We keep hearing from hobby turners and school workshops who want a proper wood turning lathe that fits on an ordinary bench. They turn bowls up to 250 mm across and spindle work up to 350 mm long. Plan on 3,000 a year. It should be no more than 1,050 mm long with the tailstock right back, not counting the mains cord, and no more than 45 kg, so that two people can lift it. It stands on the bench, and some owners will want to bolt it down.

It plugs into 230 V, 50 Hz, and I want at least 500 W of rated input. Speed has to be adjustable while it runs, and shown to the user. Across its settings it must get down to 700 rpm for rough bowl blanks and up to 3,400 rpm for small work. People already own chucks and centres, so the spindle nose is 1 inch x 8 TPI, with Morse taper 2 at both ends, and the tool rest holder takes 16 mm posts.

Assume 800 N of end thrust on the work and 250 N down anywhere on the tool rest when a gouge catches. The tailstock and rest must lock without tools, with no more than 200 N of hand pull. The tailstock centre needs at least 40 mm of fine feed, and the two centres must line up within 0.3 mm. The workshop is dry but full of fine wood dust. Metal parts must be earthed, fingers kept out of the drive, and the machine must never restart by itself after a power cut.

---

**What the work asks of the frame**

A 250 mm bowl needs more than 125 mm from the ways to the spindle axis. I set 152 mm, which leaves 27 mm under the rim. The 800 N thrust acts at that height and tries to tip the tailstock backwards. The bed's neutral axis lies 26 mm lower still, so the bed is bent with 800 × 0.178 = 142 N·m. A catch at the end of a 150 mm rest puts 250 N at 75 mm from its post. The speed span of 700 to 3,400 rpm is 4.9 to 1, which shapes the drive.

**Choosing the layout**

| Choice | Alternative | Why it loses | Taken |
|---|---|---|---|
| Bed | two 30 mm steel bars | I = 79,500 mm⁴; 134 N·m over 400 mm opens the centres by 0.53 mm | one iron casting, I about 946,000 mm⁴, opens about 0.1 mm |
| Motor position | in line behind the spindle | it drives directly, and the motor's 2.5 to 1 speed range can't cover 4.9 to 1 | under the bed, between the legs |
| Speed range | electronic control with one belt ratio | the motor's 1,250 to 3,080 rpm spans only 2.5 to 1 | electronic control with three belt steps |
| Locking | M10 hand nut under the bed | 3.8 kN needs about 7.6 N·m, or 300 N at the rim of a 50 mm knob | cam and 80 mm lever, 150 N |

**Covering the speeds**

A 180 V permanent magnet DC motor suits electronic control. Motor steps of 54, 47 and 31 mm drive spindle steps of 43, 50 and 65 mm:

- 31/65 gives 600 to 1,470 rpm.
- 47/50 gives 1,180 to 2,900 rpm.
- 54/43 gives 1,570 to 3,870 rpm.

The outer pairs alone leave a gap between 1,470 and 1,570 rpm, which the middle pair fills. One 686 mm ribbed belt fits all three. On the 31 mm step it runs at 5.0 m/s at full motor speed, where 550 W is 110 N of pull over four ribs.

The motor hangs on a 5 mm plate that swings about a shoulder screw. It goes 6° up to shift the belt and 9° down to take up stretch, and a locking handle holds it. A Hall sensor reads a magnet in the spindle pulley and feeds the display.

**Carrying the spindle**

Two 6005 bearings stand 102 mm apart, centre to centre, with the pulley between them. Thrust goes through the spindle's shoulder, the front bearing and a retaining ring into the headstock. The rear inner ring slides. A handwheel on a left-hand thread pushes it through a sleeve to set the end play. Braking the wheel by hand tightens that thread, and two brass-tipped screws keep the setting.

**Keeping the centres in line**

Both heads locate in one 26 mm slot: the headstock with a 25.96 mm tongue, the tailstock with 25.9 mm. With the quill fully out, play in both tongues and the quill adds up to about 0.23 mm at the points. That leaves 0.07 mm for machining error.

**Clamping without tools**

Each lever turns a 16 mm cam with 1 mm of throw. The cam lifts an eye bolt, which pulls a 44 mm disc against the underside of the ways. On the tailstock, 150 N × 80 mm is 12 N·m. The cam arm is 0.67 mm and friction adds about 2.3 mm, so the clamp force is about 4 kN; I count on 3.8 kN. Friction exceeds the cam arm, so the cam stays locked.

Tipping about the rear edge of the tailstock foot would take 3,800 × 52/152 = 1,300 N.

The rest's cam shaft runs the length of its base, so that the lever is at the turner's end. With the bolt midway between supports 162 mm apart, it sees 3,800 × 162/4 = 154 N·m, or about 380 MPa. That is too much for plain C45, so this shaft is 42CrMo4, bought quenched and tempered with a yield of about 750 MPa. It locks 85° before top, leaving 0.9 mm of lift against about 0.5 mm of bending.

**Pieces, materials and processes at 3,000 a year**

| Pieces | Material | Process and what it asks |
|---|---|---|
| Bed | cast iron | sand-cast, milled, ways ground; draft, open underneath |
| Headstock, tailstock, rest base | cast iron | sand-cast, milled, bored; bosses at holes |
| Tool rest | ductile iron | sand-cast, post turned |
| Handwheels, faceplate | cast iron | cast, turned; a hub to grip |
| Spindle, quill, centres | C45 | turned, fits ground; centres hardened |
| Pulleys | aluminium 6061-T6 | turned |
| Tailstock cam, levers, eye bolts | C45 | turned; levers bent from bar |
| Rest cam shaft | 42CrMo4 | sawn from bar, turned off centre |
| Feed screw, sleeve, bush, discs, grip | free-cutting steel | turned from bar |
| Belt cover, end plate, leg guard, door, motor plate, brackets, latch | sheet steel | laser-cut; leg guard, door and brackets bent |
| Control box, display cover | flame-retardant ABS | injection-moulded; even walls, draft |
| Speed board | FR4 | etched and populated |

Bought: motor, belt, bearings, locking handles, knobs, feet, spacers for bolting down (not in the model yet), warning labels, fasteners, display, glands and electrical parts.

**Keeping power and fingers apart**

A two-pole no-volt release switch drops out when the mains fails, so the lathe waits for the start button. An overload protector and a mains filter follow it. The earth core bonds the box door, motor and headstock. A steel cover closes the headstock, and two walls cast into the leg flank the motor pulley. A 1.5 mm sheet steel guard closes the leg from below. Its lip stands 22 mm up in the arch behind the motor plate, 2.5 mm clear of it, so that the plate can swing. The control box hinges on the headstock end, giving access to the belt.

**Order of assembly**

1. Screw the feet into the bed and the guard under its leg.
2. Put the rings, rear bearing, pulley and belt into the headstock. Push the spindle through with its front bearing, then fit sleeve and handwheel and set the end play.
3. Bolt the headstock down with the belt through the bed. Hang the motor and tension the belt.
4. Build the rest base and tailstock with their cams, and slide both on from the tail end. The end plate then keeps them on.
5. Wire and hang the control box; fit the covers, labels and faceplate.
6. Test earth, speed and run-out.

**Check against the brief**

| Target | Verdict |
|---|---|
| 250 mm bowls | met: 304 mm over the bed. Over the 35 mm high rest base it is 234 mm, so a full-size bowl must sit clear of the base |
| 350 mm between centres | met: 409 mm with the spur centre fitted |
| 1,050 mm long | met: 936 mm, tailstock right back |
| 45 kg | met: 38 kg |
| 230 V, 500 W | met: 550 W rated |
| 700 to 3,400 rpm, adjustable and shown | 600 to 3,870 rpm by calculation; to be tested, as the motor's range is an estimate |
| Nose, tapers, 16 mm posts | met: 25.4 mm thread at 3.175 mm pitch, 17.78 mm Morse mouths in spindle and quill, and a 16 mm post hole, to be reamed slightly over size so that full 16 mm posts slide in |
| 800 N thrust | to be tested: needs 0.21 of total friction at 3.8 kN, shared by foot and disc. 1,000 N would need 0.26 |
| 250 N on the rest | strength met: 49 MPa in the post, where ductile iron yields above 220 MPa, and about 40 MPa in the base, where common grey iron breaks above 150 MPa; the locking handle's grip on the post is to be tested |
| 200 N hand pull | 150 N by calculation; to be tested with the thrust |
| 40 mm fine feed | met: 51 mm with the lathe's own short live centre. A 64 mm shank touches the feed screw 8 mm sooner and leaves 43 mm, or 42 mm with a taper 0.05 mm slimmer, which sinks 1 mm deeper. That sets the length of the quill's key slot: 6 mm less would leave such a shank about 37 mm. Fully out, the quill keeps 9 mm of thread engagement |
| Centres within 0.3 mm | to be tested: play takes up to 0.23 mm, which leaves 0.07 mm for machining error |
| Earthing, no restart | earthing to be tested on each lathe; no restart met by the switch |
| Fingers out of the drive | missed: nothing stops the motor if the belt cover or control box is opened. A switch on each must cut the feed to the no-volt switch, so that the motor then waits for the start button. Places for them clear of the belt, and a five-core cord that takes the mains to the headstock and back, have to be worked out. A heavy bowl keeps the belt running for a while after the motor is off, so a label on each says to unplug the lathe and wait until the spindle stands still. With both closed, the widest gap to the drive is 6 mm, between leg and box door. Without the leg guard, a 12 mm test finger would fit the 18 mm gap over the bench and could reach the pulley from below or past the motor plate. Reach is still to be tested with that finger |
| Wood dust | missed: the control box is vented, IP20, and needs regular cleaning. It must lose its vents and be sealed to IP5X; whether the steel door then sheds the board's heat has to be worked out and tested. The motor's cooling slots also let dust in to its brushes, so an enclosed motor must replace it |
| Bolting down | open: four 18 mm spacers must take the place of the feet, because the box door reaches below the legs. They have yet to be added to the model and packed with the lathe |

Other trade-offs: the live centre has a single 6002 bearing. It may carry about 1.4 kN of thrust, half its static rating, against 800 N; its tilt at the point comes out of the 0.07 mm left for the centres and is to be measured. The rest's cast edge can be nicked and will need filing. Each box hinge bracket hangs on one screw and can turn about it, so it needs a second. The drive's stall trip and heating must be proved on the first board.

To the buyer: the model that follows doesn't yet have the switches on the belt cover and control box, a control box sealed against dust, an enclosed motor, a second screw in each hinge bracket or the spacers for bolting down, and the lathe can't be released without them.

design.py (build123d, millimetres) builds the pieces and their assembly, and ends with product, the parts list, where each made piece names the folder of its shop programs. Its other words: bodies: what moves as one, the first standing still; joins: how the copies of a body hold; joints: a tree, each at 0 in the pose drawn; flexible: thin and springy; stops: copies that meet at the end of a range; loops: pins that close a linkage; couples: gears, screws, belts and cables; followers: pushed along until they touch; cables: drawn only; order: each copy with the way it comes from, and how far; show: about six seconds of the product at work; along: threaded on before the wire is fixed; beside: lies by the product; in_place: wound, tied or threaded where it sits; yearly: how many are made in a year; spec: the ratings, loads, sizes and flows of such a product; turn: leaves its place by turning. Part 1 of 2:

FILE: design.py
"""Bench wood turning lathe: 304 swing, three belt steps, electronic speed control."""
from math import acos, asin, atan, cos, degrees, hypot, radians, sin, tan

from build123d import *

PITCH = {3: 0.5, 4: 0.7, 5: 0.8, 6: 1, 8: 1.25, 10: 1.5}
UP = (Align.CENTER, Align.CENTER, Align.MIN)
DOWN = (Align.CENTER, Align.CENTER, Align.MAX)
CUT = Mode.SUBTRACT

# Bed
bed_len, way_w, way_z, way_t, beam_z, foot_h = 720, 96, 186, 12, 114, 18
flank_angle, bed_wall, leg_len, end_wall = 5, 9, 92, 16
slot_w, slot_end = 26, 612  # its end lies under the headstock
tee_w, tee_z, nut_z = 50, 162, 148  # passage for the clamp discs and their nuts
rib_xs, rib_t, rib_z = (200, 310, 420, 530), 10, (126, 146)
pad_from, pad_top, pad_low, ledge = 17, 61, 75, 6
lug_out, lug_y, lug_t, foot_y = 10, 87, 12, 77
plate_t, plate_screw_y, plate_screw_z = 2, 35, 153
plate_hole_y, plate_hole_z, plate_hole_d = 19, 178, 4
clip_x, clip_z = 672, 144
belt_gap_x, belt_gap, belt_gap_r = 666, (52, 68), 4  # 7 beside the belt on its widest step
bulkhead_x, bulkhead_t = 634, 6  # keeps the display's cord from the belt
cheek_y, cheek_top = 36, 52  # walls beside the motor pulley keep fingers from it
guard_t, guard_gap, guard_lip = 1.5, 0.5, (110, 23.5)  # closes the leg from below, with a lip in the arch behind the motor plate
guard_screws = [(6, 66), (84, 46)]  # from the inner face of the leg, on both sides
keyway_depth = 3.5  # the slot runs on, shallow, under the headstock
cord_hole, gland_d, gland_pitch = Pos(626, 0, way_z - keyway_depth), 12, 1.5  # a gland anchors the display's cord

# Headstock, about the middle of its foot
centre_h = 152
axis_z = way_z + centre_h
head_x, head_foot, head_foot_t = 658, 124, 13
head_len, head_back, head_front, head_h, slope_y, slope_z = 88, 45, 47, 206, 24, 174
head_tongue = (slot_w - 0.04, 3)  # sets the spindle in line with the slot
head_screws = [(x, y) for x in (-53, 53) for y in (-37, 37)]
nose_boss, tail_boss = -62, 54
seat_d, bearing_w, journal_d = 47, 12, 25  # bearing 6005
seat_bore, seat_lead_in = 46.99, 0.8  # M7: a light press for the outer rings, which stand still
front_d, rear_d = 25.005, 24.99  # k5 and g6: the rear inner ring slides to set the end play, and the pulley passes its seat
ring_groove_d, ring_groove_w, ring_t = 49.5, 1.85, 1.75  # DIN 472
front_bearing, rear_bearing = nose_boss + 1, tail_boss - 1 - bearing_w
ring_grooves = (front_bearing + bearing_w, rear_bearing - ring_groove_w)
cover_w, cover_low, cover_top, cover_t = 82, 24, 201, 1.5
knob_z, grip_knob_z, stud_z, cover_lift = 195, 117, 29, 20
supply_y, supply_zs = -30, (53, 101)
display_size, display_screw = (80, 38, 7), 33
slope_tilt = degrees(acos((head_front - 3 - slope_y) / hypot(head_front - 3 - slope_y, head_h - slope_z)))
slope = Pos(0, (slope_y + head_front - 3) / 2, (head_h + slope_z) / 2) * Rot(-slope_tilt, 0, 0)

# Spindle, from its nose. Outlines are (diameter, length).
nose_x, spindle_len = 542, 208
nose_d, nose_pitch, nose_len = 25.4, 3.175, 22  # 1 inch x 8 TPI
morse_d, morse_taper, morse_depth = 17.78, 0.04995, 65  # Morse taper 2
morse_end = morse_d - morse_taper * morse_depth
tang_room = (14.5, 80)  # takes the tang of a DIN 228 B shank
spindle_bore, slip_d = 10, 24.96
front_seat, rear_seat = (head_x + x - nose_x for x in (front_bearing, rear_bearing))
tail_thread_d, tail_thread_pitch, tail_thread_from = 24, 1.5, 179  # left hand, so that braking does not unscrew the wheel
nose_relief, tail_relief = (21.4, 5), (21.8, 3)
tommy_z, tommy_d, tommy_depth = 43, 8, 9  # hole for the tommy bar
spindle_front = [(21.4, 0), (nose_d, 2), (nose_d, nose_len), (34, nose_len), (34, 35), (40, 35), (42, 36), (42, 50)]
spindle_rear = [(42, 50), (40, 51), (31, 51), (31, front_seat), (front_d, front_seat), (front_d, front_seat + 14),
                (slip_d, front_seat + 15), (slip_d, rear_seat - 3), (rear_d, rear_seat - 2), (rear_d, rear_seat + bearing_w),
                (slip_d, rear_seat + bearing_w + 1), (slip_d, tail_thread_from - 1), (tail_thread_d, tail_thread_from),
                (tail_thread_d, spindle_len - 1.2), (21.6, spindle_len)]
sleeve_d, sleeve_len = 31, 11
face_len, face_holes, face_hole_d = 26, 59, 5
face_flats, face_flats_from = 34, 12  # for a spanner
face_outline = [(75, 0), (76, 0.5), (76, 6.5), (75, 7), (44, 7), (38, 10), (38, face_len - 1), (36, face_len)]
wheel_hub = [(38, 0), (40, 1), (40, 11), (46, 14), (78, 14), (84, 17)]
wheel_rim = [(84, 17), (84, 31), (78, 34)]
wheel_dish = [(66, 34), (60, 27)]
wheel_screw_z = 7

# Four-spur drive centre, Morse taper 2, from its small end; it lies by the lathe while the faceplate is on
drive_len, drive_d, spur_root, spur_top = 64, 24, 80, 86
spur_t, spur_land, spur_bevel, spur_corner = 3, 0.3, 30, 4
drive_shank = [(morse_d - morse_taper * drive_len - 2, 0), (morse_d - morse_taper * (drive_len - 1), 1), (morse_d, drive_len), (morse_d, drive_len + 5)]
drive_head = [(morse_d, drive_len + 5), (drive_d - 2, drive_len + 5), (drive_d, drive_len + 6), (drive_d, spur_top)]
drive_point = [(drive_d, spur_top), (4.4, spur_top), (0.4, spur_top + 3.5)]
bevel_w = (spur_t - spur_land) / 2
bevel_h = bevel_w / tan(radians(spur_bevel))

# Belt drive: 600 to 1470, 1180 to 2900 and 1570 to 3870 rpm at 1250 to 3080 of the motor; each pair of steps takes 686 of belt
motor_z, motor_d, motor_len, motor_shaft, motor_pcd, motor_spigot = 71, 76, 193, 12, 56, 32
spindle_steps, motor_steps = (43, 50, 65), (54, 47, 31)
pulley_x, hub_len, step_w, belt_step = 630, 12, 15, 1
pulley_len = hub_len + 3 * step_w
spindle_hub, motor_hub = 41, 28
rib_pitch, groove_depth, groove_tip, groove_angle = 2.34, 2.2, 0.4, 40  # ribbed belt, section PJ
groove_zs = [[hub_len + step_w * (k + 0.5) + rib_pitch * (n - 1.5) for n in range(4)] for k in range(3)]
flat_depth, flat_len = 1, 12
flat_z = pulley_x + hub_len / 2 - nose_x
mount_t, mount_r, mount_ear = 5, 52, 58
mount_take_up, mount_swing = 9, 6  # degrees down as the belt stretches (18 of its length), and up to shift it
mount_pad, mount_pad_size = 2, (20, 46)  # milled pads on the leg
mount_x = bed_len - leg_len - mount_pad - mount_t
pivot_d, pivot_len = 10, 6  # the shoulder that the plate swings on; a disc spring holds it to its pad with 650 N

# Cam clamps: 150 N on a lever clamps with about 3.8 kN, and the nut sets where the cam locks
cam_d, throw, eye, eye_head = 16, 1, (18.4, 16.2), 23
cam_journal, cam_pin, lever_d, play = 19, 10, 10, 0.1
clip_groove, clip_t = 8, 1  # DIN 6799
lever_socket, lever_out, lever_len, lever_bend, pin_d, pin_at = 14, 47, 80, 16, 4, 7
disc_d, disc_t, disc_step, disc_hole = 44, 8, (25, 3), 10.5
bolt_end = way_z - way_t - disc_t - 14

# Tailstock, about the foot of its cam bolt
tail_x, tail_foot, tail_foot_t, tongue_len, tongue_h = 138, 104, 11, 105.5, 5
barrel_d, barrel_from, barrel_to, barrel_floor = 42, -106, 13, 7
column_from, column_to, column_lean, flange_t, web_t = -46, 33, 19.5, 9, 12
column_w = (76, 34)
tail_cam_z, cam_boss_y, tail_lever_angle = 28, 30, 48
lock_x, lock_boss_y = -2, 28
pocket_d, pocket_top = 24, 43
quill_d, quill_len, quill_x, quill_out, quill_in = 25, 117, 47, 49, 2  # wound in 3 further, it ejects the centre
quill_play, quill_thread_len = 0.04, 24
key_w, key_depth, dog_d = 6, 2, 5.5
key_at = tail_x + lock_x - quill_x
key_from, key_to = key_at - quill_out + (key_w - dog_d) / 2, key_at + 6
feed_d, feed_pitch, feed_shaft, feed_collar, feed_x = 14, 2, 10, 3, 2  # M14 left hand
shank_len, shank_in = 56, 56.6  # Morse taper 2, short, driven home
feed_shoulder = tail_x + barrel_from + barrel_floor - feed_x
feed_len = quill_x + quill_len - shank_in - quill_in - feed_x
feed_relief = (11.4, 4)
feed_journal = [(9, 0), (feed_shaft - 0.04, 0.5), (feed_shaft - 0.04, feed_shoulder), (19, feed_shoulder), (20, feed_shoulder + 0.5)]
feed_thread = [(20, feed_shoulder + 0.5), (20, feed_shoulder + feed_collar), (feed_d, feed_shoulder + feed_collar), (feed_d, feed_len - 1.4), (11.2, feed_len)]
crank_x, crank_len, crank_r, crank_screw_z, crank_angle = -9.2, 41, 33, 33, -15
crank_rim = [(74, 0), (76, 1), (76, 14)]
crank_hub = [(76, 14), (72, 16), (40, 18), (36, 22), (36, crank_len - 1), (34, crank_len)]
crank_dish = [(58, 0), (52, 10)]
grip_len, grip_bore, grip_recess, grip_shoulder = 48, 6.1, 10.5, 40
grip_outline = [(9, 0), (13, grip_len - 12), (13, grip_len - 1), (12, grip_len)]
spigot_d, spigot_from, centre_bearing = 15.01, shank_len + 5, (32, 9)  # bearing 6002; the press fit of its inner ring keeps the cap on
tight = 0.02  # interference of its outer ring, which turns
shank_outline = [(morse_d - morse_taper * shank_len - 2, 0), (morse_d - morse_taper * (shank_len - 1), 1), (morse_d, shank_len), (morse_d, spigot_from)]
shank_spigot = [(morse_d, spigot_from), (spigot_d, spigot_from), (spigot_d, spigot_from + 8.5), (spigot_d - 1, spigot_from + 9)]
cap_outline = [(36, 0), (38, 1), (38, 14), (22, 21), (8, 21), (0.6, 27.4)]  # 60 degree point
cap_inside = [(centre_bearing[0] - tight, 0), (centre_bearing[0] - tight, 10), (27, 10), (27, 12)]

# Tool rest base, along its cam shaft from the small end
banjo_at, banjo_angle, banjo_bolt = 275, 29, 54
banjo_len, banjo_w, banjo_h, banjo_nose, banjo_cam_z = 230, 36, 35, 31, 14
channel, channel_r = (38, 180, 24, 28), (5, 2)  # from, to, width, height; radii of corners and roof
post_d, post_x, post_y, tower_h, tower_top, post_lock_z = 16, 206, -19, 80, 34, 67
rest_lever_angle, bush_len, lock_pad = 8, 30, 22
rest_lock_angle = 85  # before the top: 0.9 of lift is left, of which the shaft's bending takes 0.5 at most
rest_cam_len = banjo_len - bush_len + lever_socket + 4
rest_cam_body = (channel[0] + 4.5, rest_cam_len - lever_socket)
rest_len, rest_h, rest_bar_z, rest_bar_y, post_len = 150, 44, 19, (8, 20), 80
rest_lift, rest_angle = 120, 15

# Control box, about the middle of its rim: x across the bed, y up, z away from the bed
door_x, door_t, box_z = 726, 2, 87
box_w, box_h, box_d, box_step, box_wall, box_draft = 100, 140, 66, (26, 10), 2.5, 1.5
box_screws = [(x, y) for x in (-36, 36) for y in (-75, 75)]
glands = [(37, 22), (37, 44), (7, 24)]
pot_at, switch_at, breaker_at = (42, 44), (0, 44), (-46, 36)
switch_cut, switch_depth, button_y = (22, 30), 40, 8
filter_at, filter_d, filter_h = (-16, -53.5), 24, 40
vent_ys, vent = range(-28, 57, 8), (60, 3)
pin_x, pin_y, hinge_d, hinge_half = 734, -58, 4, 40
bracket_screw_y, bracket_screw_z = -45, 12
bracket_zs = (box_z - hinge_half - door_t, box_z + hinge_half + 0.5)
latch_z, bumper_y = 178, 44
latch_w, latch_reach, latch_ramp = 12, 9, (2.5, 1.2)  # the ramp on its nose draws the door in
board_size, board_at, board_holes, standoff_len = (62, 104), (7, 12), (52, 94), 10
earth_at, rectifier_at, rectifier_size, lead_pitch, lead_top = (-38, -52), (12, -54), (19, 19, 7.5), 12.7, 18
terminal_x, terminal_pitch, terminal_ys = -25, 7.5, {"supply": -29.5, "display": -10.5, "motor": 17.5}  # lower pole of each
pot_pads, pot_pitch = (6, -46), 4.8
stud_len = 25


def flank(z):
    """Half the width of the bed at height z."""
    return way_w / 2 + (way_z - z) * tan(radians(flank_angle))


def face(plane, points):
    return plane * Face(Wire.make_polygon(points))


def turned(outline, mode=Mode.ADD):
    """Revolves an outline of (diameter, z) about z."""
    points = [(0, outline[0][1]), *outline, (0, outline[-1][1])]
    points = [(d / 2, z) for k, (d, z) in enumerate(points) if k == 0 or (d, z) != points[k - 1]]
    revolve(face(Plane.XZ, points), Axis.Z, mode=mode)


def relief(size, outside, z):
    """A groove of (diameter, width) from z up."""
    d, w = size
    revolve(face(Plane.XZ, [(d / 2, z), (outside / 2, z), (outside / 2, z + w), (d / 2, z + w)]), Axis.Z, mode=CUT)


def pad(z, x0, x1, y0, y1, r):
    """A level outline with round corners, for a loft."""
    with BuildSketch(Plane.XY.offset(z)) as sketch:
        with Locations(((x0 + x1) / 2, (y0 + y1) / 2)):
            RectangleRounded(x1 - x0, y1 - y0, r)
    return sketch.sketch.face()


def facing(at, way, x=None):
    """A place at a point, with its z along way."""
    return Plane(origin=at, z_dir=way, x_dir=x).location


def hole(places, d, depth):
    with Locations(*places):
        Cylinder(d / 2, depth, align=DOWN, mode=CUT)


def tapped(places, d, depth):
    """A blind thread, with the tap drill three pitches deeper."""
    hole(places, d, depth)
    hole(places, round(d - PITCH[d], 1), depth + 3 * PITCH[d])


# Holes of the bed that are drilled in a jig
foot_holes = [facing((x, y, foot_h), (0, 0, -1)) for x in (0, bed_len) for y in (-foot_y, foot_y)]
plate_holes = [facing((0, y, plate_screw_z), (-1, 0, 0)) for y in (-plate_screw_y, plate_screw_y)]
mount_holes = [facing((mount_x + mount_t, y, motor_z), (-1, 0, 0)) for y in (-mount_ear, mount_ear)]
bracket_holes = [facing((bed_len, bracket_screw_y, z + bracket_screw_z), (1, 0, 0)) for z in bracket_zs]
latch_hole = facing((door_x + door_t, 0, latch_z), (1, 0, 0), (0, 1, 0))
guard_holes = [facing((bed_len - leg_len + x, s * y, foot_h), (0, 0, -1)) for x, y in guard_screws for s in (-1, 1)]
clip_hole = Pos(clip_x, -flank(clip_z), clip_z) * Rot(90 - flank_angle, 0, 0)


def bed_section(x, low, high, inset=0):
    return face(Plane.YZ.offset(x), [(s * (flank(z) - inset), z) for s, z in ((-1, low), (1, low), (1, high), (-1, high))])


def bed_outside(stock):
    low, head_leg = foot_h - stock, bed_len - leg_len
    with BuildPart() as bed:
        extrude(bed_section(0, beam_z, way_z + stock), bed_len, dir=(1, 0, 0))
        extrude(bed_section(head_leg, low, beam_z), leg_len, dir=(1, 0, 0))
        loft([face(Plane.XY.offset(z), [(-x, -flank(z)), (leg_len, -flank(z)), (leg_len, flank(z)), (-x, flank(z))])
              for z, x in ((low, lug_out - 1), (beam_z, ledge))])
        for x0, x1 in ((pad_from, leg_len), (head_leg, bed_len - pad_from)):  # raised panels of the legs
            grow = (3, 0) if x0 < leg_len else (0, 3)
            loft([pad(z, x0 - k * grow[0], x1 + k * grow[1], -y, y, 3)
                  for z, y, k in ((low, pad_low + stock / 6, 1), (beam_z - 8, pad_top, 0), (beam_z, flank(beam_z) - 0.5, -1))], ruled=True)
        for x0, x1 in ((-lug_out, pad_from + 4), (bed_len - pad_from - 4, bed_len + lug_out)):  # lugs for the feet
            for y0, y1 in ((-lug_y, -54), (54, lug_y)):
                extrude(pad(low, x0, x1, y0, y1, 5), lug_t + stock, taper=2)
    return bed.part


def bed_casting(stock=0):
    low, head_leg, ceiling = foot_h - stock, bed_len - leg_len, way_z - way_t
    with BuildPart() as bed:
        add(bed_outside(stock))
        hollow = bed_section(end_wall, beam_z - 1, ceiling, bed_wall)
        extrude(hollow.fillet_2d(4, hollow.vertices().group_by(Axis.Z)[-1]), bed_len - 2 * end_wall, dir=(1, 0, 0), mode=CUT)
        for x0, x1 in ((3, leg_len - rib_t), (head_leg + 12, bed_len - end_wall)):
            extrude(bed_section(x0, low, beam_z - 1, bed_wall), x1 - x0, dir=(1, 0, 0), mode=CUT)
        for x0, x1 in ((pad_from + 10, leg_len - rib_t), (head_leg + 12, bed_len - pad_from - 10)):
            loft([pad(z, x0, x1, bed_wall - y, y - bed_wall, 4) for z, y in ((low, pad_low), (beam_z - 12, pad_top))], mode=CUT)
        for x, z in [(x, rib_z[0]) for x in rib_xs] + [(leg_len - rib_t, beam_z - 1), (head_leg, beam_z - 1)]:
            extrude(bed_section(x, z, rib_z[1], 4), rib_t, dir=(1, 0, 0))
        extrude(bed_section(bulkhead_x, beam_z, ceiling + 1, 4), bulkhead_t, dir=(1, 0, 0))
        with BuildSketch(Plane.YZ.offset(head_leg - 1)):  # arch for the motor pulley
            RectangleRounded(68, 2 * beam_z, 20)
            RectangleRounded(118, 2 * 45, 10)
        extrude(amount=16, mode=CUT)
        with BuildSketch(Plane.YZ.offset(bed_len - end_wall)):  # opening behind the control box
            RectangleRounded(72, 2 * 130, 12)
        extrude(amount=end_wall, mode=CUT)
        with Locations(*[(head_x + x, y, ceiling) for x, y in head_screws]):
            Cylinder(8.5, 14, align=DOWN)
        with BuildSketch(Plane.YZ.offset(head_leg + 12)):
            with Locations((0, (low + cheek_top) / 2)):
                with GridLocations(2 * cheek_y + bulkhead_t, 1, 2, 1):
                    Rectangle(bulkhead_t, cheek_top - low)
        extrude(amount=leg_len - 12 - end_wall)
        with Locations(*[h * Pos(0, 0, stock) for h in mount_holes]):
            Cylinder(8, 32 + stock, align=DOWN)
        with Locations(*[(head_leg, s * (mount_ear - mount_pad_size[0] / 2), motor_z) for s in (-1, 1)]):
            Box(2 * (mount_pad + stock), *mount_pad_size)
        with Locations(latch_hole):
            Cylinder(7, door_x + door_t - bed_len, align=DOWN)
        with BuildSketch(Plane.XY.offset(ceiling)):
            with Locations((belt_gap_x, 0)):
                RectangleRounded(*belt_gap, belt_gap_r)
        extrude(amount=way_t + stock, mode=CUT)
    return bed.part


def make_bed():
    with BuildPart() as bed:
        add(bed_casting())
        with BuildSketch(Plane.XY.offset(way_z - way_t)):
            RectangleRounded(2 * slot_end, slot_w, 10)
        extrude(amount=way_t, mode=CUT)
        with Locations((bed_len, 0, way_z)):
            Box(2 * head_foot, slot_w, keyway_depth, align=DOWN, mode=CUT)
        with Locations((end_wall / 2, 0, way_z - way_t)):
            Box(end_wall, tee_w, way_z - way_t - tee_z, align=DOWN, mode=CUT)
            Box(end_wall, slot_w, way_z - way_t - nut_z, align=DOWN, mode=CUT)
        tapped([(head_x + x, y, way_z) for x, y in head_screws], 8, 14)
        hole(foot_holes, 8, lug_t)
        tapped(mount_holes, 8, 22)
        hole(plate_holes, 10, end_wall)
        tapped(bracket_holes + guard_holes + [latch_hole], 4, 8)
        hole([clip_hole], 5, bed_wall + 1)
        hole([cord_hole], gland_d, way_t)
    return bed.part


def make_end_plate():
    with BuildPart() as plate:
        with BuildSketch() as sketch:
            Polygon(*[(s * flank(z), z - plate_screw_z) for s, z in ((-1, beam_z + 1), (1, beam_z + 1), (1, way_z - 0.5), (-1, way_z - 0.5))], align=None)
            fillet(sketch.vertices(), 2)
            with GridLocations(2 * plate_screw_y, 1, 2, 1):
                Circle(5.5, mode=CUT)
            with Locations(*[(s * plate_hole_y, plate_hole_z - plate_screw_z) for s in (-1, 1)]):
                Circle(plate_hole_d / 2, mode=CUT)
        extrude(amount=plate_t)
    return plate.part


def make_leg_guard():
    """Its x runs from the inner face of the leg; the outline keeps clear of the feet."""
    (width, high), bend = guard_lip, bend_r + guard_t
    root, wing = guard_gap + bend, width / 2 + 3
    half = [(root, width / 2), (root + 2, width / 2), (root + 2, wing), (guard_gap, wing), (guard_gap, 72), (70, 72), (70, 55), (leg_len, 55)]
    with BuildPart() as guard:
        with BuildSketch():
            Polygon(*[(x, -y) for x, y in half], *half[::-1], align=None)
            with Locations(*[(x, s * y) for x, y in guard_screws for s in (-1, 1)]):
                Circle(2.25, mode=CUT)
        extrude(amount=guard_t)
        with BuildSketch(Plane.XZ):
            with Locations((root, bend)):
                Circle(bend)
                Circle(bend_r, mode=CUT)
                Rectangle(10, 10, align=(Align.MAX, Align.MAX), mode=Mode.INTERSECT)
        extrude(amount=width / 2, both=True)
        with Locations((guard_gap, 0, bend)):
            Box(guard_t, width, high - bend, align=(Align.MIN, Align.CENTER, Align.MIN))
    return guard.part


# Holes of the headstock that are drilled in a jig
head_draft = tan(radians(1))
knob_hole, stud_hole = (Pos(0, -head_back, z) * Rot(90, 0, 0) for z in (knob_z, stud_z))
supply_holes = [facing((-head_len / 2 + (z - head_foot_t) * head_draft, supply_y, z), (-1, 0, 0)) for z in supply_zs]
display_holes = [slope * Pos(x, 0, 0) for x in (-display_screw, display_screw)]
lead_hole = slope * Pos(-20, 0, 0)
head_room = (34, 39, 36)  # half the length inside, and the widths to front and back: a lifted belt passes the largest step
gland_room = (-44, 12, 32)  # from, half the width, height
sensor_x, sensor_size = pulley_x + hub_len / 2 - head_x, (10, 10, 15.5)  # faces the pulley's hub
sensor_hole = facing((sensor_x, head_front - (centre_h - head_foot_t) * head_draft, centre_h), (0, 1, 0))
earth_place = Pos(-20, head_room[1], 60) * Rot(90, 0, 0)


def head_low(stock):
    """The underside of the foot, which is cast deep enough for the tongue."""
    return -head_tongue[1] - stock

def head_outside(stock):
    lean, x, low = (head_h - head_foot_t) * head_draft, head_len / 2, head_low(stock)
    with BuildPart() as head:
        loft([pad(head_foot_t, -x, x, -head_back, head_front, 2), pad(head_h, lean - x, x - lean, -head_back, head_front - lean, 2)])
        split(bisect_by=Plane(slope), keep=Keep.BOTTOM)
        fillet([e for e in head.faces().sort_by(Axis.Z)[-1].edges() if e.center().Y < slope_y - 1], 1.5)
        extrude(pad(low, -head_foot / 2, head_foot / 2, -way_w / 2, way_w / 2, 3), head_foot_t - low, taper=1)
        loft([pad(head_foot_t, nose_boss + 2, -35, -24, 24, 4), pad(centre_h - 15, nose_boss + 9, -35, -21, 21, 4)])  # buttress
        for end, way in ((nose_boss, -1), (tail_boss, 1)):
            with Locations(facing((way * 36, 0, centre_h), (way, 0, 0))):
                Cone(35, 28 - 7 * stock / (abs(end) - 36), abs(end) - 36 + stock, align=UP)
    return head.part


def head_casting(stock=0):
    with BuildPart() as head:
        add(head_outside(stock))
        (a, front, back), (x0, y, high), low = head_room, gland_room, head_low(stock)
        with BuildPart(mode=CUT) as room:
            extrude(face(Plane.YZ, [(-back, low), (front, low), (front, slope_z - 5), (slope_y - 5, head_h - 8), (-back, head_h - 8)]), a, both=True)
            fillet([e for e in room.edges() if e.center().Z > 0], 2.5)
            extrude(pad(low, x0, 0, -y, y, 4), high - low)
        with BuildSketch(Plane.XZ):  # window behind the belt cover
            with Locations((0, 113)):
                RectangleRounded(62, 150, 6)
        extrude(amount=head_back, mode=CUT)
    return head.part

def make_headstock():
    with BuildPart() as head:
        add(head_casting())
        with GridLocations(1, head_tongue[0] + way_w, 1, 2):
            Box(head_foot, way_w, head_tongue[1], align=DOWN, mode=CUT)
        mouths = [facing((x, 0, centre_h), (x, 0, 0)) for x in (nose_boss, tail_boss)]
        hole(mouths[:1], seat_bore, tail_boss - nose_boss)
        with Locations(*mouths):
            Cone(seat_d / 2 - seat_lead_in, seat_d / 2 + seat_lead_in, 2 * seat_lead_in, align=DOWN, mode=CUT)
        hole([facing((x, 0, centre_h), (-1, 0, 0)) for x in ring_grooves], ring_groove_d, ring_groove_w)
        hole([(x, y, head_foot_t) for x, y in head_screws], 9, head_foot_t)
        hole([knob_hole], 6, 10)
        hole([stud_hole] + display_holes, 4, 10)
        hole([h * Pos(0, 0, 1) for h in supply_holes + [sensor_hole]], 4.5, 12)
        hole([lead_hole], 6, 10)
        hole([earth_place], 4, 10)
    return head.part


def make_belt_cover():
    with BuildPart() as cover:
        with BuildSketch() as sketch:
            with Locations((0, (cover_low + cover_top) / 2)):
                RectangleRounded(cover_w, cover_top - cover_low, 2)
            with Locations((0, knob_z - cover_lift / 2)):
                SlotCenterToCenter(cover_lift, 6.6, rotation=90, mode=CUT)
            with Locations((0, cover_low)):
                SlotCenterToCenter(2 * (stud_z - cover_low), 6, rotation=90, mode=CUT)
            with Locations((0, grip_knob_z)):
                Circle(3.3, mode=CUT)
        extrude(amount=cover_t)
    return cover.part


def display_room():
    length, width, height = display_size
    with BuildPart() as room:
        extrude(pad(0, 2 - length / 2, length / 2 - 2, 2 - width / 2, width / 2 - 2, 1), height - 2, taper=2)
    return room.part


def make_display_cover():
    length, width, height = display_size
    with BuildPart() as cover:
        extrude(pad(0, -length / 2, length / 2, -width / 2, width / 2, 3), height, taper=2)
        add(display_room(), mode=CUT)
        with GridLocations(2 * display_screw, 1, 2, 1):
            Cone(3.7, 3.9, height - 2, align=UP)
            Cone(2.35, 2.2, height, align=UP, mode=CUT)
        extrude(pad(height, -25, 25, -11, 11, 1.5), -2, taper=5, mode=CUT)  # window
    return cover.part


def make_spindle():
    with BuildPart() as spindle:
        turned(spindle_front + spindle_rear)
        relief(nose_relief, 30, nose_len - nose_relief[1])
        relief(tail_relief, 30, tail_thread_from)
        turned([(morse_d, 0), (morse_end, morse_depth), (tang_room[0], morse_depth), tang_room,
                (spindle_bore, tang_room[1]), (spindle_bore, spindle_len)], CUT)
        with Locations((slip_d / 2, 0, flat_z)):
            Box(2 * flat_depth, 20, flat_len, mode=CUT)
        hole([facing((-21, 0, tommy_z), (-1, 0, 0))], tommy_d, tommy_depth)
    return spindle.part


def make_drive_centre():
    near = spur_t / 2
    with BuildPart() as centre:
        turned(drive_shank + drive_head + drive_point)
        with BuildPart(mode=Mode.PRIVATE) as gap:
            extrude(pad(spur_root, near, drive_d, near, drive_d, spur_corner), spur_top - bevel_h - spur_root)
            extrude(gap.faces().sort_by(Axis.Z)[-1], bevel_h, taper=-spur_bevel)
        with PolarLocations(0, 4):
            add(gap.part, mode=CUT)
    return centre.part


def make_sleeve():
    with BuildPart() as sleeve:
        turned([(sleeve_d - 1, 0), (sleeve_d, 0.5), (sleeve_d, sleeve_len - 0.5), (sleeve_d - 1, sleeve_len)])
        Hole(journal_d / 2)
    return sleeve.part


def make_faceplate():
    with BuildPart() as plate:
        turned(face_outline)
        Hole(nose_d / 2)
        with PolarLocations(face_holes / 2, 4, 45):
            Hole(face_hole_d / 2)
        with Locations(*[(0, s * (face_flats / 2 + 2), face_flats_from) for s in (-1, 1)]):
            Box(face_flats, 4, face_len, align=UP, mode=CUT)
    return plate.part


wheel_screws = [Rot(0, 0, a) * facing((tail_thread_d / 2, 0, wheel_screw_z), (1, 0, 0)) for a in (0, 90)]


def make_spindle_wheel():
    with BuildPart() as wheel:
        turned(wheel_hub + wheel_rim)
        turned(wheel_dish, CUT)
        Hole(tail_thread_d / 2)
        hole([s * Pos(0, 0, 10) for s in wheel_screws], 6, 12)
    return wheel.part


def pulley_outline(hub, steps):
    sizes = [(hub, 0, hub_len)] + [(d, hub_len + k * step_w, hub_len + (k + 1) * step_w) for k, d in enumerate(steps)]
    return [(d, z) for d, z0, z1 in sizes for z in (z0, z1)]


def pulley(hub, steps, bore):
    flare = groove_depth * tan(radians(groove_angle / 2))
    with BuildPart() as wheel:
        turned(pulley_outline(hub, steps))
        for d, zs in zip(steps, groove_zs):
            r, a, b = d / 2, groove_tip / 2, groove_tip / 2 + flare
            revolve([face(Plane.XZ, [(r, z - b), (r, z + b), (r - groove_depth, z + a), (r - groove_depth, z - a)]) for z in zs], Axis.Z, mode=CUT)
        Hole(bore / 2)
        hole([facing((hub / 2, 0, hub_len / 2), (1, 0, 0))], 6, hub / 2)
    return wheel.part


pulley_lead_in = [(journal_d + 1, 0), (journal_d - 0.2, 0.6)]
magnet_hole, magnet_seat = facing((-spindle_hub / 2, 0, hub_len / 2), (-1, 0, 0)), (6.1, 3.3)


def make_spindle_pulley():
    with BuildPart() as wheel:
        add(pulley(spindle_hub, spindle_steps, journal_d))
        turned(pulley_lead_in, CUT)
        hole([magnet_hole], *magnet_seat)
    return wheel.part


def make_motor_pulley():
    return pulley(motor_hub, motor_steps, motor_shaft)


motor_screws = [Rot(0, 0, a) * Pos(motor_pcd / 2, 0, 0) for a in (90, 210, 330)]


def make_motor_plate():
    reach = 2 * mount_ear
    with BuildPart() as plate:
        with BuildSketch() as sketch:
            Circle(mount_r)
            Polygon((-36, 36), (-mount_ear - 11, 9), (-mount_ear - 11, -9), (-36, -24), align=None)
            Polygon((25, -45), (mount_ear + 12, -24), (mount_ear + 14, -8), (110, -6), (110, 12),
                    (mount_ear + 13, 14), (mount_ear + 9, 28), (25, 28), align=None)  # lifting tab
            fillet(sketch.vertices().filter_by(lambda v: abs(v.X) > mount_ear), 6)
            Circle(motor_spigot / 2 + 0.25, mode=CUT)
            with Locations((-mount_ear, 0)):
                Circle((pivot_d + 0.3) / 2, mode=CUT)
            SlotArc(CenterArc((-mount_ear, 0), reach, -mount_swing, mount_swing + mount_take_up, mode=Mode.PRIVATE), 8.4, mode=CUT)
        extrude(amount=mount_t)
        with Locations(*[s * Pos(0, 0, mount_t) for s in motor_screws]):
            CounterSinkHole(3.3, 6.75, counter_sink_angle=90)
    return plate.part


def tail_casting(stock=0):
    lean, top = tan(radians(column_lean)), centre_h - 8
    back = (top - tail_foot_t) * lean

    def slant(y, x0, x1, low):
        return face(Plane.XZ.offset(y), [(x0 + (tail_foot_t - low) * lean, low), (x1 + (tail_foot_t - low) * lean, low), (x1 - back, top), (x0 - back, top)])

    with BuildPart() as tail:
        loft([slant(y, column_from + d, column_to - d, 5) for y, d in ((0, -1.5), (40, 0))])  # one side of the column
        extrude(face(Plane.YZ, [(-column_w[0] / 2 - 1, 5), (0, 5), (0, top), (-column_w[1] / 2, top), (-column_w[1] / 2, top - 10)]), 150, both=True, mode=Mode.INTERSECT)
        with BuildPart(mode=CUT) as recess:
            loft([slant(y, column_from + flange_t + d, column_to - flange_t - d, 4) for y, d in ((web_t / 2, 2), (40, 0))])
            fillet(recess.faces().sort_by(Axis.Y)[-1].edges().sort_by(SortBy.LENGTH)[-2:], 4)
        low = -tongue_h - stock if stock else 0
        loft([face(Plane.XZ.offset(y), [(-x, low - d * bool(stock)), (x, low - d * bool(stock)), (x, tail_foot_t + d), (-x, tail_foot_t + d)])
              for y, x, d in ((0, tail_foot / 2 + 1, 1), (way_w / 2, tail_foot / 2, 0))])
        with Locations(facing((0, 0, tail_cam_z), (0, -1, 0))):
            Cone(24, 16, cam_boss_y, align=UP)
        loft([face(Plane.XZ.offset(y), [(-r, 5), (r, 5), (r, tail_cam_z), (-r, tail_cam_z)]) for y, r in ((0, 24), (cam_boss_y, 16))])
        mirror(about=Plane.XZ)
        with Locations(facing((barrel_from - stock, 0, centre_h), (1, 0, 0))):
            Cylinder(barrel_d / 2, barrel_to - barrel_from + 2 * stock, align=UP)
        with Locations(facing((lock_x, 0, centre_h), (0, -1, 0))):
            Cone(13, 9, lock_boss_y, align=UP)
    return tail.part


def make_tailstock():
    depth = barrel_to - barrel_from
    with BuildPart() as tail:
        add(tail_casting())
        Box(tongue_len, slot_w - play, tongue_h, align=DOWN)  # tongue
        hole([facing((0, 0, -tongue_h), (0, 0, -1))], pocket_d, pocket_top + tongue_h)
        mouth = [facing((barrel_to, 0, centre_h), (1, 0, 0))]
        hole(mouth, quill_d, depth - barrel_floor - 2)
        hole(mouth, quill_d - 0.3, depth - barrel_floor)
        hole(mouth, feed_shaft, depth)
        boss = [facing((0, -cam_boss_y, tail_cam_z), (0, -1, 0))]
        hole(boss, cam_journal, tail_cam_body[1])
        with Locations(facing((0, tail_cam_body[1] - cam_boss_y, tail_cam_z), (0, 1, 0))):
            Cone(cam_journal / 2, 0, cam_journal / 2 * tan(radians(31)), align=UP, mode=CUT)  # the drill's point
        hole(boss, cam_pin, 2 * cam_boss_y)
        hole([facing((lock_x, -lock_boss_y, centre_h), (0, -1, 0))], 8, lock_boss_y)
    return tail.part


def make_quill():
    d = quill_d - quill_play
    with BuildPart() as quill:
        turned([(d - 2, 0), (d, 1), (d, quill_len - 1), (d - 2, quill_len)])
        turned([(feed_d, 0), (feed_d, quill_thread_len), (14.5, quill_thread_len), (14.5, quill_len - morse_depth),
                (morse_end, quill_len - morse_depth), (morse_d, quill_len)], CUT)
        with BuildSketch(Plane.XZ.offset(d / 2)):
            with Locations((0, (key_from + key_to) / 2)):
                SlotCenterToCenter(key_to - key_from, key_w, rotation=90)
        extrude(amount=-key_depth, mode=CUT)
    return quill.part


feed_flat_z = crank_x + crank_screw_z - feed_x


def make_feed_screw():
    with BuildPart() as screw:
        turned(feed_journal + feed_thread)
        relief(feed_relief, 16, feed_shoulder + feed_collar)
        with Locations((feed_shaft / 2, 0, feed_flat_z)):
            Box(2 * flat_depth, 12, 8, mode=CUT)
    return screw.part


def make_tail_wheel():
    with BuildPart() as wheel:
        turned(crank_rim + crank_hub)
        turned(crank_dish, CUT)
        Hole(feed_shaft / 2)
        hole([facing((18, 0, crank_screw_z), (1, 0, 0))], 6, 18)
        hole([facing((crank_r, 0, 0), (0, 0, -1))], 5, 20)
    return wheel.part


def make_grip():
    with BuildPart() as grip:
        turned(grip_outline)
        Hole(grip_bore / 2)
        hole([(0, 0, grip_len)], grip_recess, grip_len - grip_shoulder + 0.5)
    return grip.part


def make_centre_shank():
    with BuildPart() as shank:
        turned(shank_outline + shank_spigot)
    return shank.part


def make_centre_cap():
    with BuildPart() as cap:
        turned(cap_outline)
        turned(cap_inside, CUT)
    return cap.part


# Tailstock cam, from its lever end; the lever is a piece of its own
tail_cam_body, tail_cam_len = (17.5, cam_boss_y + 14), 2 * cam_boss_y + 5
tail_cam_clip = 2 * cam_boss_y + 1.2  # clear of the boss as cast


def make_tail_cam():
    a, b = tail_cam_body
    with BuildPart() as cam:
        turned([(cam_journal - play - 1, 0), (cam_journal - play, 0.5), (cam_journal - play, a)])
        with Locations((throw, 0, a)):
            Cylinder(cam_d / 2, b - a, align=UP)
        turned([(cam_pin - play, b), (cam_pin - play, tail_cam_len - 0.5), (cam_pin - play - 1, tail_cam_len)])
        relief((clip_groove, clip_t + 0.05), 12, tail_cam_clip)
        hole([facing((0, 0, 0), (0, 0, -1))], lever_d, lever_socket)
        hole([facing((0, 10, pin_at), (0, 1, 0))], pin_d, 20)
    return cam.part


def make_lever():
    with BuildPart() as lever:
        with BuildLine(Plane.XZ) as path:
            FilletPolyline((0, lever_socket - 0.5), (0, -lever_out), (lever_len, -lever_out), radius=lever_bend)
        with BuildSketch(Plane.XY.offset(lever_socket - 0.5)):
            Circle(lever_d / 2)
        sweep(path=path.line)
        chamfer([e for e in lever.edges() if e.center(CenterOf.MASS).X > lever_len - 0.1 or e.center(CenterOf.MASS).Z > lever_socket - 0.6], 0.8)
        hole([facing((0, 10, pin_at), (0, 1, 0))], pin_d, 20)
    return lever.part


def eye_height(cam_z, before_top):
    """Height of a cam bolt's eye over the floor, with its cam locked so many degrees before the top."""
    return way_z + cam_z + throw * cos(radians(before_top)) - (eye[1] - cam_d) / 2


tail_eye_z, rest_eye_z = eye_height(tail_cam_z, 90 - tail_lever_angle), eye_height(banjo_cam_z, rest_lock_angle)
tail_bolt_len, rest_bolt_len = round(tail_eye_z - bolt_end), round(rest_eye_z - bolt_end)
eye_half, bolt_thread = 12, 20


def bolt_outline(length):
    return [(8, -length), (10, 1 - length), (10, -eye_half), (eye_head - 2, -eye_half), (eye_head, 1 - eye_half),
            (eye_head, eye_half - 1), (eye_head - 2, eye_half)]


def cam_bolt(length):
    with BuildPart() as bolt:
        turned(bolt_outline(length))
        with BuildSketch(Plane.XZ):
            SlotOverall(*eye)
        extrude(amount=eye_head, both=True, mode=CUT)
    return bolt.part


def make_tail_bolt():
    return cam_bolt(tail_bolt_len)


def make_rest_bolt():
    return cam_bolt(rest_bolt_len)


disc_outline = [(disc_d - 2, -disc_t), (disc_d, 1 - disc_t), (disc_d, -0.5), (disc_d - 1, 0), (disc_step[0], 0),
                (disc_step[0], disc_step[1] - 0.5), (disc_step[0] - 1, disc_step[1])]


def make_clamp_disc():
    with BuildPart() as disc:
        turned(disc_outline)
        Hole(disc_hole / 2)
    return disc.part


def banjo_outside(stock=0):
    w, t, flare = banjo_w / 2, tower_top / 2, stock / 12

    def arch(x, half, high, r):
        with BuildSketch(Plane.YZ.offset(x)) as sketch:
            Polygon((-half - stock / 30, -stock), (half + stock / 30, -stock), (half - high / 30, high), (high / 30 - half, high), align=None)
            fillet(sketch.vertices().group_by(Axis.Y)[-1], r)
        return sketch.sketch.face()

    with BuildPart() as banjo:
        extrude(arch(banjo_nose - 4, w, banjo_h, 11), banjo_len - banjo_nose + 4 + 2 * stock, dir=(1, 0, 0))
        extrude(face(Plane.XZ, [(0, -stock), (banjo_nose - 3 - stock / 5, -stock), (banjo_nose + 4, banjo_h), (0, banjo_h)]), w + 1, both=True, mode=CUT)
        extrude(arch(-2 * stock, 14, banjo_cam_z + 13.5, 12.5), banjo_nose + 6 + 2 * stock, dir=(1, 0, 0))
        loft([pad(-stock, post_x - t - 6 - flare, banjo_len - 1 + flare, post_y - t - 3 - flare, post_y + t + 3 + flare, 7),
              pad(tower_h, post_x - t, post_x + t, post_y - t, post_y + t, 7)])
        fillet(banjo.faces().sort_by(Axis.Z)[-1].edges(), 3)
        loft([pad(z, x, post_x, y, 4, 4) for z, x, y in ((-stock, post_x - 32 - flare, -27 - flare), (banjo_h - 6, post_x - 30, -25), (banjo_h + 9, post_x - 20, -23))], ruled=True)  # blend
        loft([pad(z, post_x - x, post_x + x, post_y, post_y + lock_pad + y, 4)  # lengthens the locking thread
              for z, x, y in ((banjo_h - 5, 10, 0.7), (post_lock_z + 9, 9, -0.2))])
    return banjo.part


def make_rest_base():
    with BuildPart() as banjo:
        add(banjo_outside())
        x0, x1, width, high = channel
        with BuildPart(mode=CUT) as room:
            extrude(pad(0, x0, x1, -width / 2, width / 2, channel_r[0]), high)
            fillet(room.faces().sort_by(Axis.Z)[-1].edges(), channel_r[1])
        hole([facing((0, 0, banjo_cam_z), (-1, 0, 0))], cam_pin, channel[0] + 2)
        hole([facing((banjo_len, 0, banjo_cam_z), (1, 0, 0))], cam_journal, banjo_len - channel[1] + 2)
        hole([(post_x, post_y, tower_h)], post_d, tower_h)
        hole([facing((post_x, post_y + lock_pad + 1, post_lock_z), (0, 1, 0))], 8, lock_pad + 1)
    return banjo.part


rest_cam_clip = 4 - 0.2 - clip_t - 0.05
rest_cam_pin, rest_pin_turn = rest_cam_body[1] + pin_at, Rot(0, 0, rest_lever_angle - rest_lock_angle)


def make_rest_cam():
    a, b = rest_cam_body
    with BuildPart() as cam:
        turned([(cam_pin - play - 1, 0), (cam_pin - play, 0.5), (cam_pin - play, a)])
        with Locations((0, throw, a)):
            Cylinder(cam_d / 2, b - a, align=UP)
        turned([(lever_d - 0.02, b), (lever_d - 0.02, rest_cam_len - 0.5), (lever_d - 1, rest_cam_len)])
        relief((clip_groove, clip_t + 0.05), 12, rest_cam_clip)
        hole([rest_pin_turn * facing((0, 10, rest_cam_pin), (0, 1, 0))], pin_d, 20)
    return cam.part


def make_bush():
    d = cam_journal - play
    with BuildPart() as bush:
        turned([(d - 1, 0), (d, 0.5), (d, bush_len - 0.5), (d - 1, bush_len)])
        Hole(lever_d / 2)
        hole([facing((0, 10, z), (0, 1, 0)) for z in (pin_at, bush_len - pin_at)], pin_d, 20)
    return bush.part


post_outline = [(post_d - 2, -post_len), (post_d - play, 1 - post_len), (post_d - play, 0)]

def rest_head():
    near, far = rest_bar_y
    with BuildPart() as head:
        with BuildSketch(Plane.YZ) as sketch:
            with BuildLine():
                Polyline((near, rest_bar_z + 3), (near, rest_bar_z), (far, rest_bar_z), (far, rest_h), (far - 3, rest_h), (near + 1, rest_h - 4), (near + 1, rest_h - 6))
                ThreePointArc((near + 1, rest_h - 6), (near + 5, rest_bar_z + 11), (near, rest_bar_z + 3))  # finger groove
            make_face()
        extrude(amount=rest_len / 2, both=True)
        loft([pad(7, -9, 9, -5, 5, 2), pad(rest_bar_z, -rest_len / 2, rest_len / 2, near, far, 2)])
        Cone(11, 11.5, 9, align=UP)
        loft([Plane.XY.offset(9) * Face(Wire.make_circle(11.5)), Plane(origin=(0, near + 5, rest_bar_z + 2)) * Face(Wire.make_circle(4.5))])
    return head.part


def make_tool_rest():
    with BuildPart() as rest:
        add(rest_head())
        turned(post_outline)
    return rest.part


def box_body(inset):
    with BuildPart() as body:
        w, h, d = box_w / 2 - inset, box_h / 2 - inset, box_d - inset
        extrude(pad(0, -w, w, -h, h, 8 - inset), d, taper=box_draft)
        step = box_step[0] - h
        extrude(face(Plane.YZ, [(-box_h, d - box_step[1]), (step, d - box_step[1]), (step + 0.5, d), (-box_h, d)]), box_w, both=True, mode=CUT)
        fillet([e for e in body.faces().sort_by(Axis.Z)[-1].edges() if e.center().Y > step + 2], 6 - inset)
    return body.part


def on_wall(side, at):
    """A place on the outside of the control box's front (1) or rear (-1) wall, at (height, depth)."""
    y, z = at
    return Pos(side * (box_w / 2 - z * tan(radians(box_draft))), y, z) * Rot(0, side * (90 - box_draft), 0)


def box_openings(side, length):
    """What the slide on that side forms, from 5 inside the wall outward."""
    with BuildPart() as pins:
        with BuildSketch(Plane.YZ.offset(side * (box_w / 2 - 7))):
            with Locations(*(glands if side < 0 else (pot_at, breaker_at))):
                Circle(6.25 if side < 0 else 5.25)
            if side > 0:
                with Locations(switch_at):
                    Rectangle(*switch_cut, rotation=90)
        extrude(amount=side * length)
    return pins.part

def make_control_box():
    with BuildPart() as box:
        add(box_body(0))
        with BuildSketch():
            with Locations(*[(x, y * 0.96) for x, y in box_screws]):
                RectangleRounded(14, 18, 4)
        extrude(amount=3, taper=2)
        add(box_body(box_wall), mode=CUT)
        hole([(x, y, 3) for x, y in box_screws], 4.5, 3)
        for y in vent_ys:
            extrude(pad(box_d, -vent[0] / 2, vent[0] / 2, y - vent[1] / 2, y + vent[1] / 2, 1), -box_wall, taper=5, mode=CUT)
        for side in (-1, 1):
            add(box_openings(side, 10), mode=CUT)
    return box.part


bend_r = 2
door_h, ear_w, clinch_d = 164, 12, 5.4
board_posts = [(board_at[0] + sx * board_holes[0] / 2, board_at[1] + sy * board_holes[1] / 2) for sx in (-1, 1) for sy in (-1, 1)]
door_holes = [(at, clinch_d) for at in box_screws] + [(at, 4.2) for at in board_posts] + [(earth_at, 4), (rectifier_at, 3), (filter_at, 4.5)]
pin_out = pin_x - door_x


def hinge_tab(root):
    """A round-ended tab with the hinge pin's hole at the origin, from root behind it."""
    with BuildSketch() as tab:
        Circle(ear_w / 2)
        Rectangle(ear_w, root, align=(Align.CENTER, Align.MAX))
        Circle(hinge_d / 2 + 0.1, mode=CUT)
    return tab.sketch


def elbow(y, z, way, x):
    """A bend of 90 degrees about the line along x through (y, z), ear_w long."""
    with BuildPart() as bend:
        with BuildSketch(Plane.YZ.offset(x)):
            with Locations((y, z)):
                Circle(bend_r + door_t)
                Circle(bend_r, mode=CUT)
                Rectangle(10, 10, align=(Align.MIN if way > 0 else Align.MAX, Align.MAX), mode=Mode.INTERSECT)
        extrude(amount=ear_w / 2, both=True)
    return bend.part


def door_outline():
    half = hinge_half - bend_r - door_t
    with BuildSketch() as outline:
        RectangleRounded(box_w, door_h, 4)
        with Locations((pin_y, 0)):
            Rectangle(ear_w, 2 * half)
        with Locations((pin_y + ear_w / 2, 0)):
            Rectangle(6, 2 * (half - 5))
    return outline.sketch


def make_door():
    out = bend_r + door_t
    with BuildPart() as door:
        with BuildSketch():
            add(door_outline())
            for at, d in door_holes:
                with Locations(at):
                    Circle(d / 2, mode=CUT)
        extrude(amount=door_t)
        for way in (-1, 1):
            add(elbow(way * (hinge_half - out), out, way, pin_y))
            extrude(Pos(pin_y, way * (hinge_half - door_t / 2), pin_out) * Rot(90, 0, 0) * hinge_tab(pin_out - out), door_t / 2, both=True)
    return door.part


def bracket_outline():
    out = bend_r + door_t
    with BuildSketch() as outline:
        Polygon((-ear_w / 2, out), (ear_w / 2, out), (ear_w / 2, out + 2), (20, out + 2), (20, 18), (-ear_w / 2, 18), align=None)
        fillet(outline.vertices().filter_by(lambda v: v.Y > 17 or v.X > 19), 2)
        with Locations((bracket_screw_y - pin_y, bracket_screw_z)):
            Circle(2.25, mode=CUT)
    return outline.sketch


def make_hinge_bracket():
    out, reach = bend_r + door_t, pin_x - bed_len
    with BuildPart() as bracket:
        extrude(bracket_outline(), door_t)
        add(elbow(out, out, -1, 0))
        extrude(Pos(0, door_t / 2, reach) * Rot(90, 0, 0) * hinge_tab(reach - out), door_t / 2, both=True)
    return bracket.part


def make_latch():
    with BuildPart() as latch:
        with BuildSketch():
            with Locations((0, 3 - latch_w / 2)):
                SlotCenterToCenter(latch_reach + 3, latch_w, rotation=90)
            with Locations((7, 0)):
                SlotOverall(22, 8)  # thumb tab
            Circle(2.85, mode=CUT)
        extrude(amount=door_t)
        r, (wide, high) = latch_w / 2, latch_ramp
        revolve(Pos(0, -latch_reach) * face(Plane.XZ, [(r - wide, 0), (r, 0), (r, high)]), Axis((0, -latch_reach, 0), (0, 0, -1)), 180, mode=CUT)
    return latch.part


def make_board():
    with BuildPart() as board:
        Box(*board_size, 1.6, align=UP)
        with GridLocations(*board_holes, 2, 2):
            Hole(1.6)
    return board.part


# Bought parts


def ring(outside, bore, width):
    with BuildPart() as part:
        Cylinder(outside / 2, width, align=UP)
        Hole(bore / 2)
    return part.part


def screw(d, length, head, height, kind="socket"):
    with BuildPart() as part:
        edge = {"socket": 0.1, "pan": 0.5, "button": 0.7}[kind] * height
        turned([(d - 1, -length), (d, 0.5 - length), (d, 0), (head, 0), (head, height - edge), (head - 2 * edge, height)])
        with BuildSketch(Plane.XY.offset(height)):
            if kind == "pan":
                Rectangle(d, d / 5)
                Rectangle(d / 5, d)
            else:
                RegularPolygon(d * (0.43 if kind == "socket" else 0.35), 6)
        extrude(amount=-0.55 * height, mode=CUT)
    return part.part


def countersunk_screw(length):
    with BuildPart() as part:
        turned([(5, -length), (6, 0.5 - length), (6, -3.72), (13.44, 0)])
        with BuildSketch():
            RegularPolygon(2.3, 6)
        extrude(amount=-2.6, mode=CUT)
    return part.part


def set_screw(length):
    with BuildPart() as part:
        turned([(4.8, -length), (6, 0.6 - length), (6, 0)])
        with BuildSketch():
            RegularPolygon(1.73, 6)
        extrude(amount=-3, mode=CUT)
    return part.part


def nut(d, flats, height, collar=0):
    with BuildPart() as part:
        with BuildSketch():
            RegularPolygon(flats / 2, 6, major_radius=False)
        extrude(amount=height)
        if collar:
            turned([(0.95 * flats, height), (0.8 * flats, height + collar)])
        Hole(d / 2)
    return part.part


def rod(*outline):
    with BuildPart() as part:
        turned(outline)
    return part.part


def shoulder_screw():
    with BuildPart() as part:
        turned([(4, -6), (4, 0), (5.5, 0), (5.5, 2.5), (8.5, 2.5), (8.5, 4.9)])
        with Locations((0, 0, 4.9)):
            Box(9, 1, 2.4, mode=CUT)
    return part.part


def open_ring(outside, bore, width, gap):
    with BuildPart() as part:
        add(ring(outside, bore, width))
        Box(outside, gap, 3 * width, align=(Align.MIN, Align.CENTER, Align.CENTER), mode=CUT)
    return part.part


def clamp_handle():
    with BuildPart() as handle:
        turned([(dog_d, -stud_len), (dog_d, 4 - stud_len), (8, 4 - stud_len), (8, 0), (14, 0), (14, 5), (22, 5), (23, 16), (21, 25), (17, 27)])
        loft([Plane.YZ.offset(x) * Pos(0, z) * pad(0, -w, w, -t, t, 2.5) for x, z, w, t in ((6, 16, 7.5, 7), (30, 21, 7, 4.5), (78, 30, 5.5, 3.5))], ruled=True)
    return handle.part


def handle_screw():
    with BuildPart() as part:
        turned([(11, 27), (11, 28), (9, 29)])
        with Locations((0, 0, 29)):
            Box(12, 1.2, 2, mode=CUT)
    return part.part


def pivot_screw():
    with BuildPart() as part:
        add(screw(8, pivot_len + 11, 16, 7))
        Cylinder(pivot_d / 2, pivot_len, align=DOWN)
    return part.part


def star_knob(stud):
    with BuildPart() as knob:
        turned([(13, 0), (13, 6), (25, 8), (25, 14), (22, 16)])
        with PolarLocations(14.5, 6):
            Cylinder(4, 40, mode=CUT)
        turned([(6, -stud), (6, 0)]) if stud else Hole(3)
    return knob.part


def cable_clip():
    with BuildPart() as clip:
        extrude(pad(0, -7, 7, -16, 7, 2), 2)
        with Locations(Pos(0, -11, 5) * Rot(0, 90, 0)):
            Cylinder(5, 12)
            Cylinder(3.5, 12, mode=CUT)
        Cylinder(2.75, 4, mode=CUT)
    return clip.part


def make_belt():
    r, big, span = motor_steps[belt_step] / 2, spindle_steps[belt_step] / 2, axis_z - motor_z
    a = asin((big - r) / span)
    with BuildPart() as belt:
        for grow, mode in ((2, Mode.ADD), (0, CUT)):
            low, high = ((cos(a) * (v + grow), y - sin(a) * (v + grow)) for v, y in ((r, 0), (big, span)))
            with BuildSketch():
                with BuildLine():
                    Line(low, high)
                    ThreePointArc(high, (0, span + big + grow), (-high[0], high[1]))
                    Line((-high[0], high[1]), (-low[0], low[1]))
                    ThreePointArc((-low[0], low[1]), (0, -r - grow), low)
                make_face()
            extrude(amount=2 * rib_pitch, both=True, mode=mode)
    return belt.part


brush_z, shield_len, flange_len = 22 - motor_len, 36, 12
brush_places = [Rot(0, 0, a) * facing((motor_d / 2, 0, brush_z), (1, 0, 0)) for a in (30, 210)]


def motor_flange():
    with BuildPart() as flange:
        turned([(motor_d + 2, -flange_len), (motor_d + 2, 0), (motor_spigot, 0), (motor_spigot, 3)])
        Hole(motor_shaft / 2)
        hole(motor_screws, 6, 10)
    return flange.part


def motor_shield():
    with BuildPart() as shield:
        turned([(motor_d - 4, -motor_len), (motor_d, 2 - motor_len), (motor_d, shield_len - motor_len)])
        with Locations(*[p * Pos(0, 0, -6) for p in brush_places]):
            Cylinder(11, 9, align=UP)
        hole([p * Pos(0, 0, 3) for p in brush_places], 17, 4)
        with Locations((0, 0, -motor_len)):
            with PolarLocations(28, 4, 45):
                Box(6, 12, 8, mode=CUT)  # cooling slots
    return shield.part


def brush_cap():
    with BuildPart() as cap:
        Cylinder(8.5, 5, align=UP)
        with Locations((0, 0, 5)):
            Box(12, 2, 3, mode=CUT)
    return cap.part


def motor_rotor():
    with BuildPart() as shaft:
        turned([(motor_shaft - 0.02, -flange_len), (motor_shaft - 0.02, pulley_x + pulley_len - mount_x - 3)])
        with Locations((motor_shaft / 2, 0, pulley_x + hub_len / 2 - mount_x)):
            Box(2 * flat_depth, 12, flat_len, mode=CUT)
    return shaft.part


def gland():
    with BuildPart() as part:
        turned([(12, -8), (12, 5.5), (16.8, 5.5), (16.8, 16), (12, 22)])
        add(nut(12, 15, 3.5))
        Hole(3.25)
    return part.part


def block(x, y, z, *outline):
    """A box under z = 0, with a round neck on it."""
    with BuildPart() as part:
        Box(x, y, z, align=DOWN)
        if outline:
            turned(outline)
    return part.part
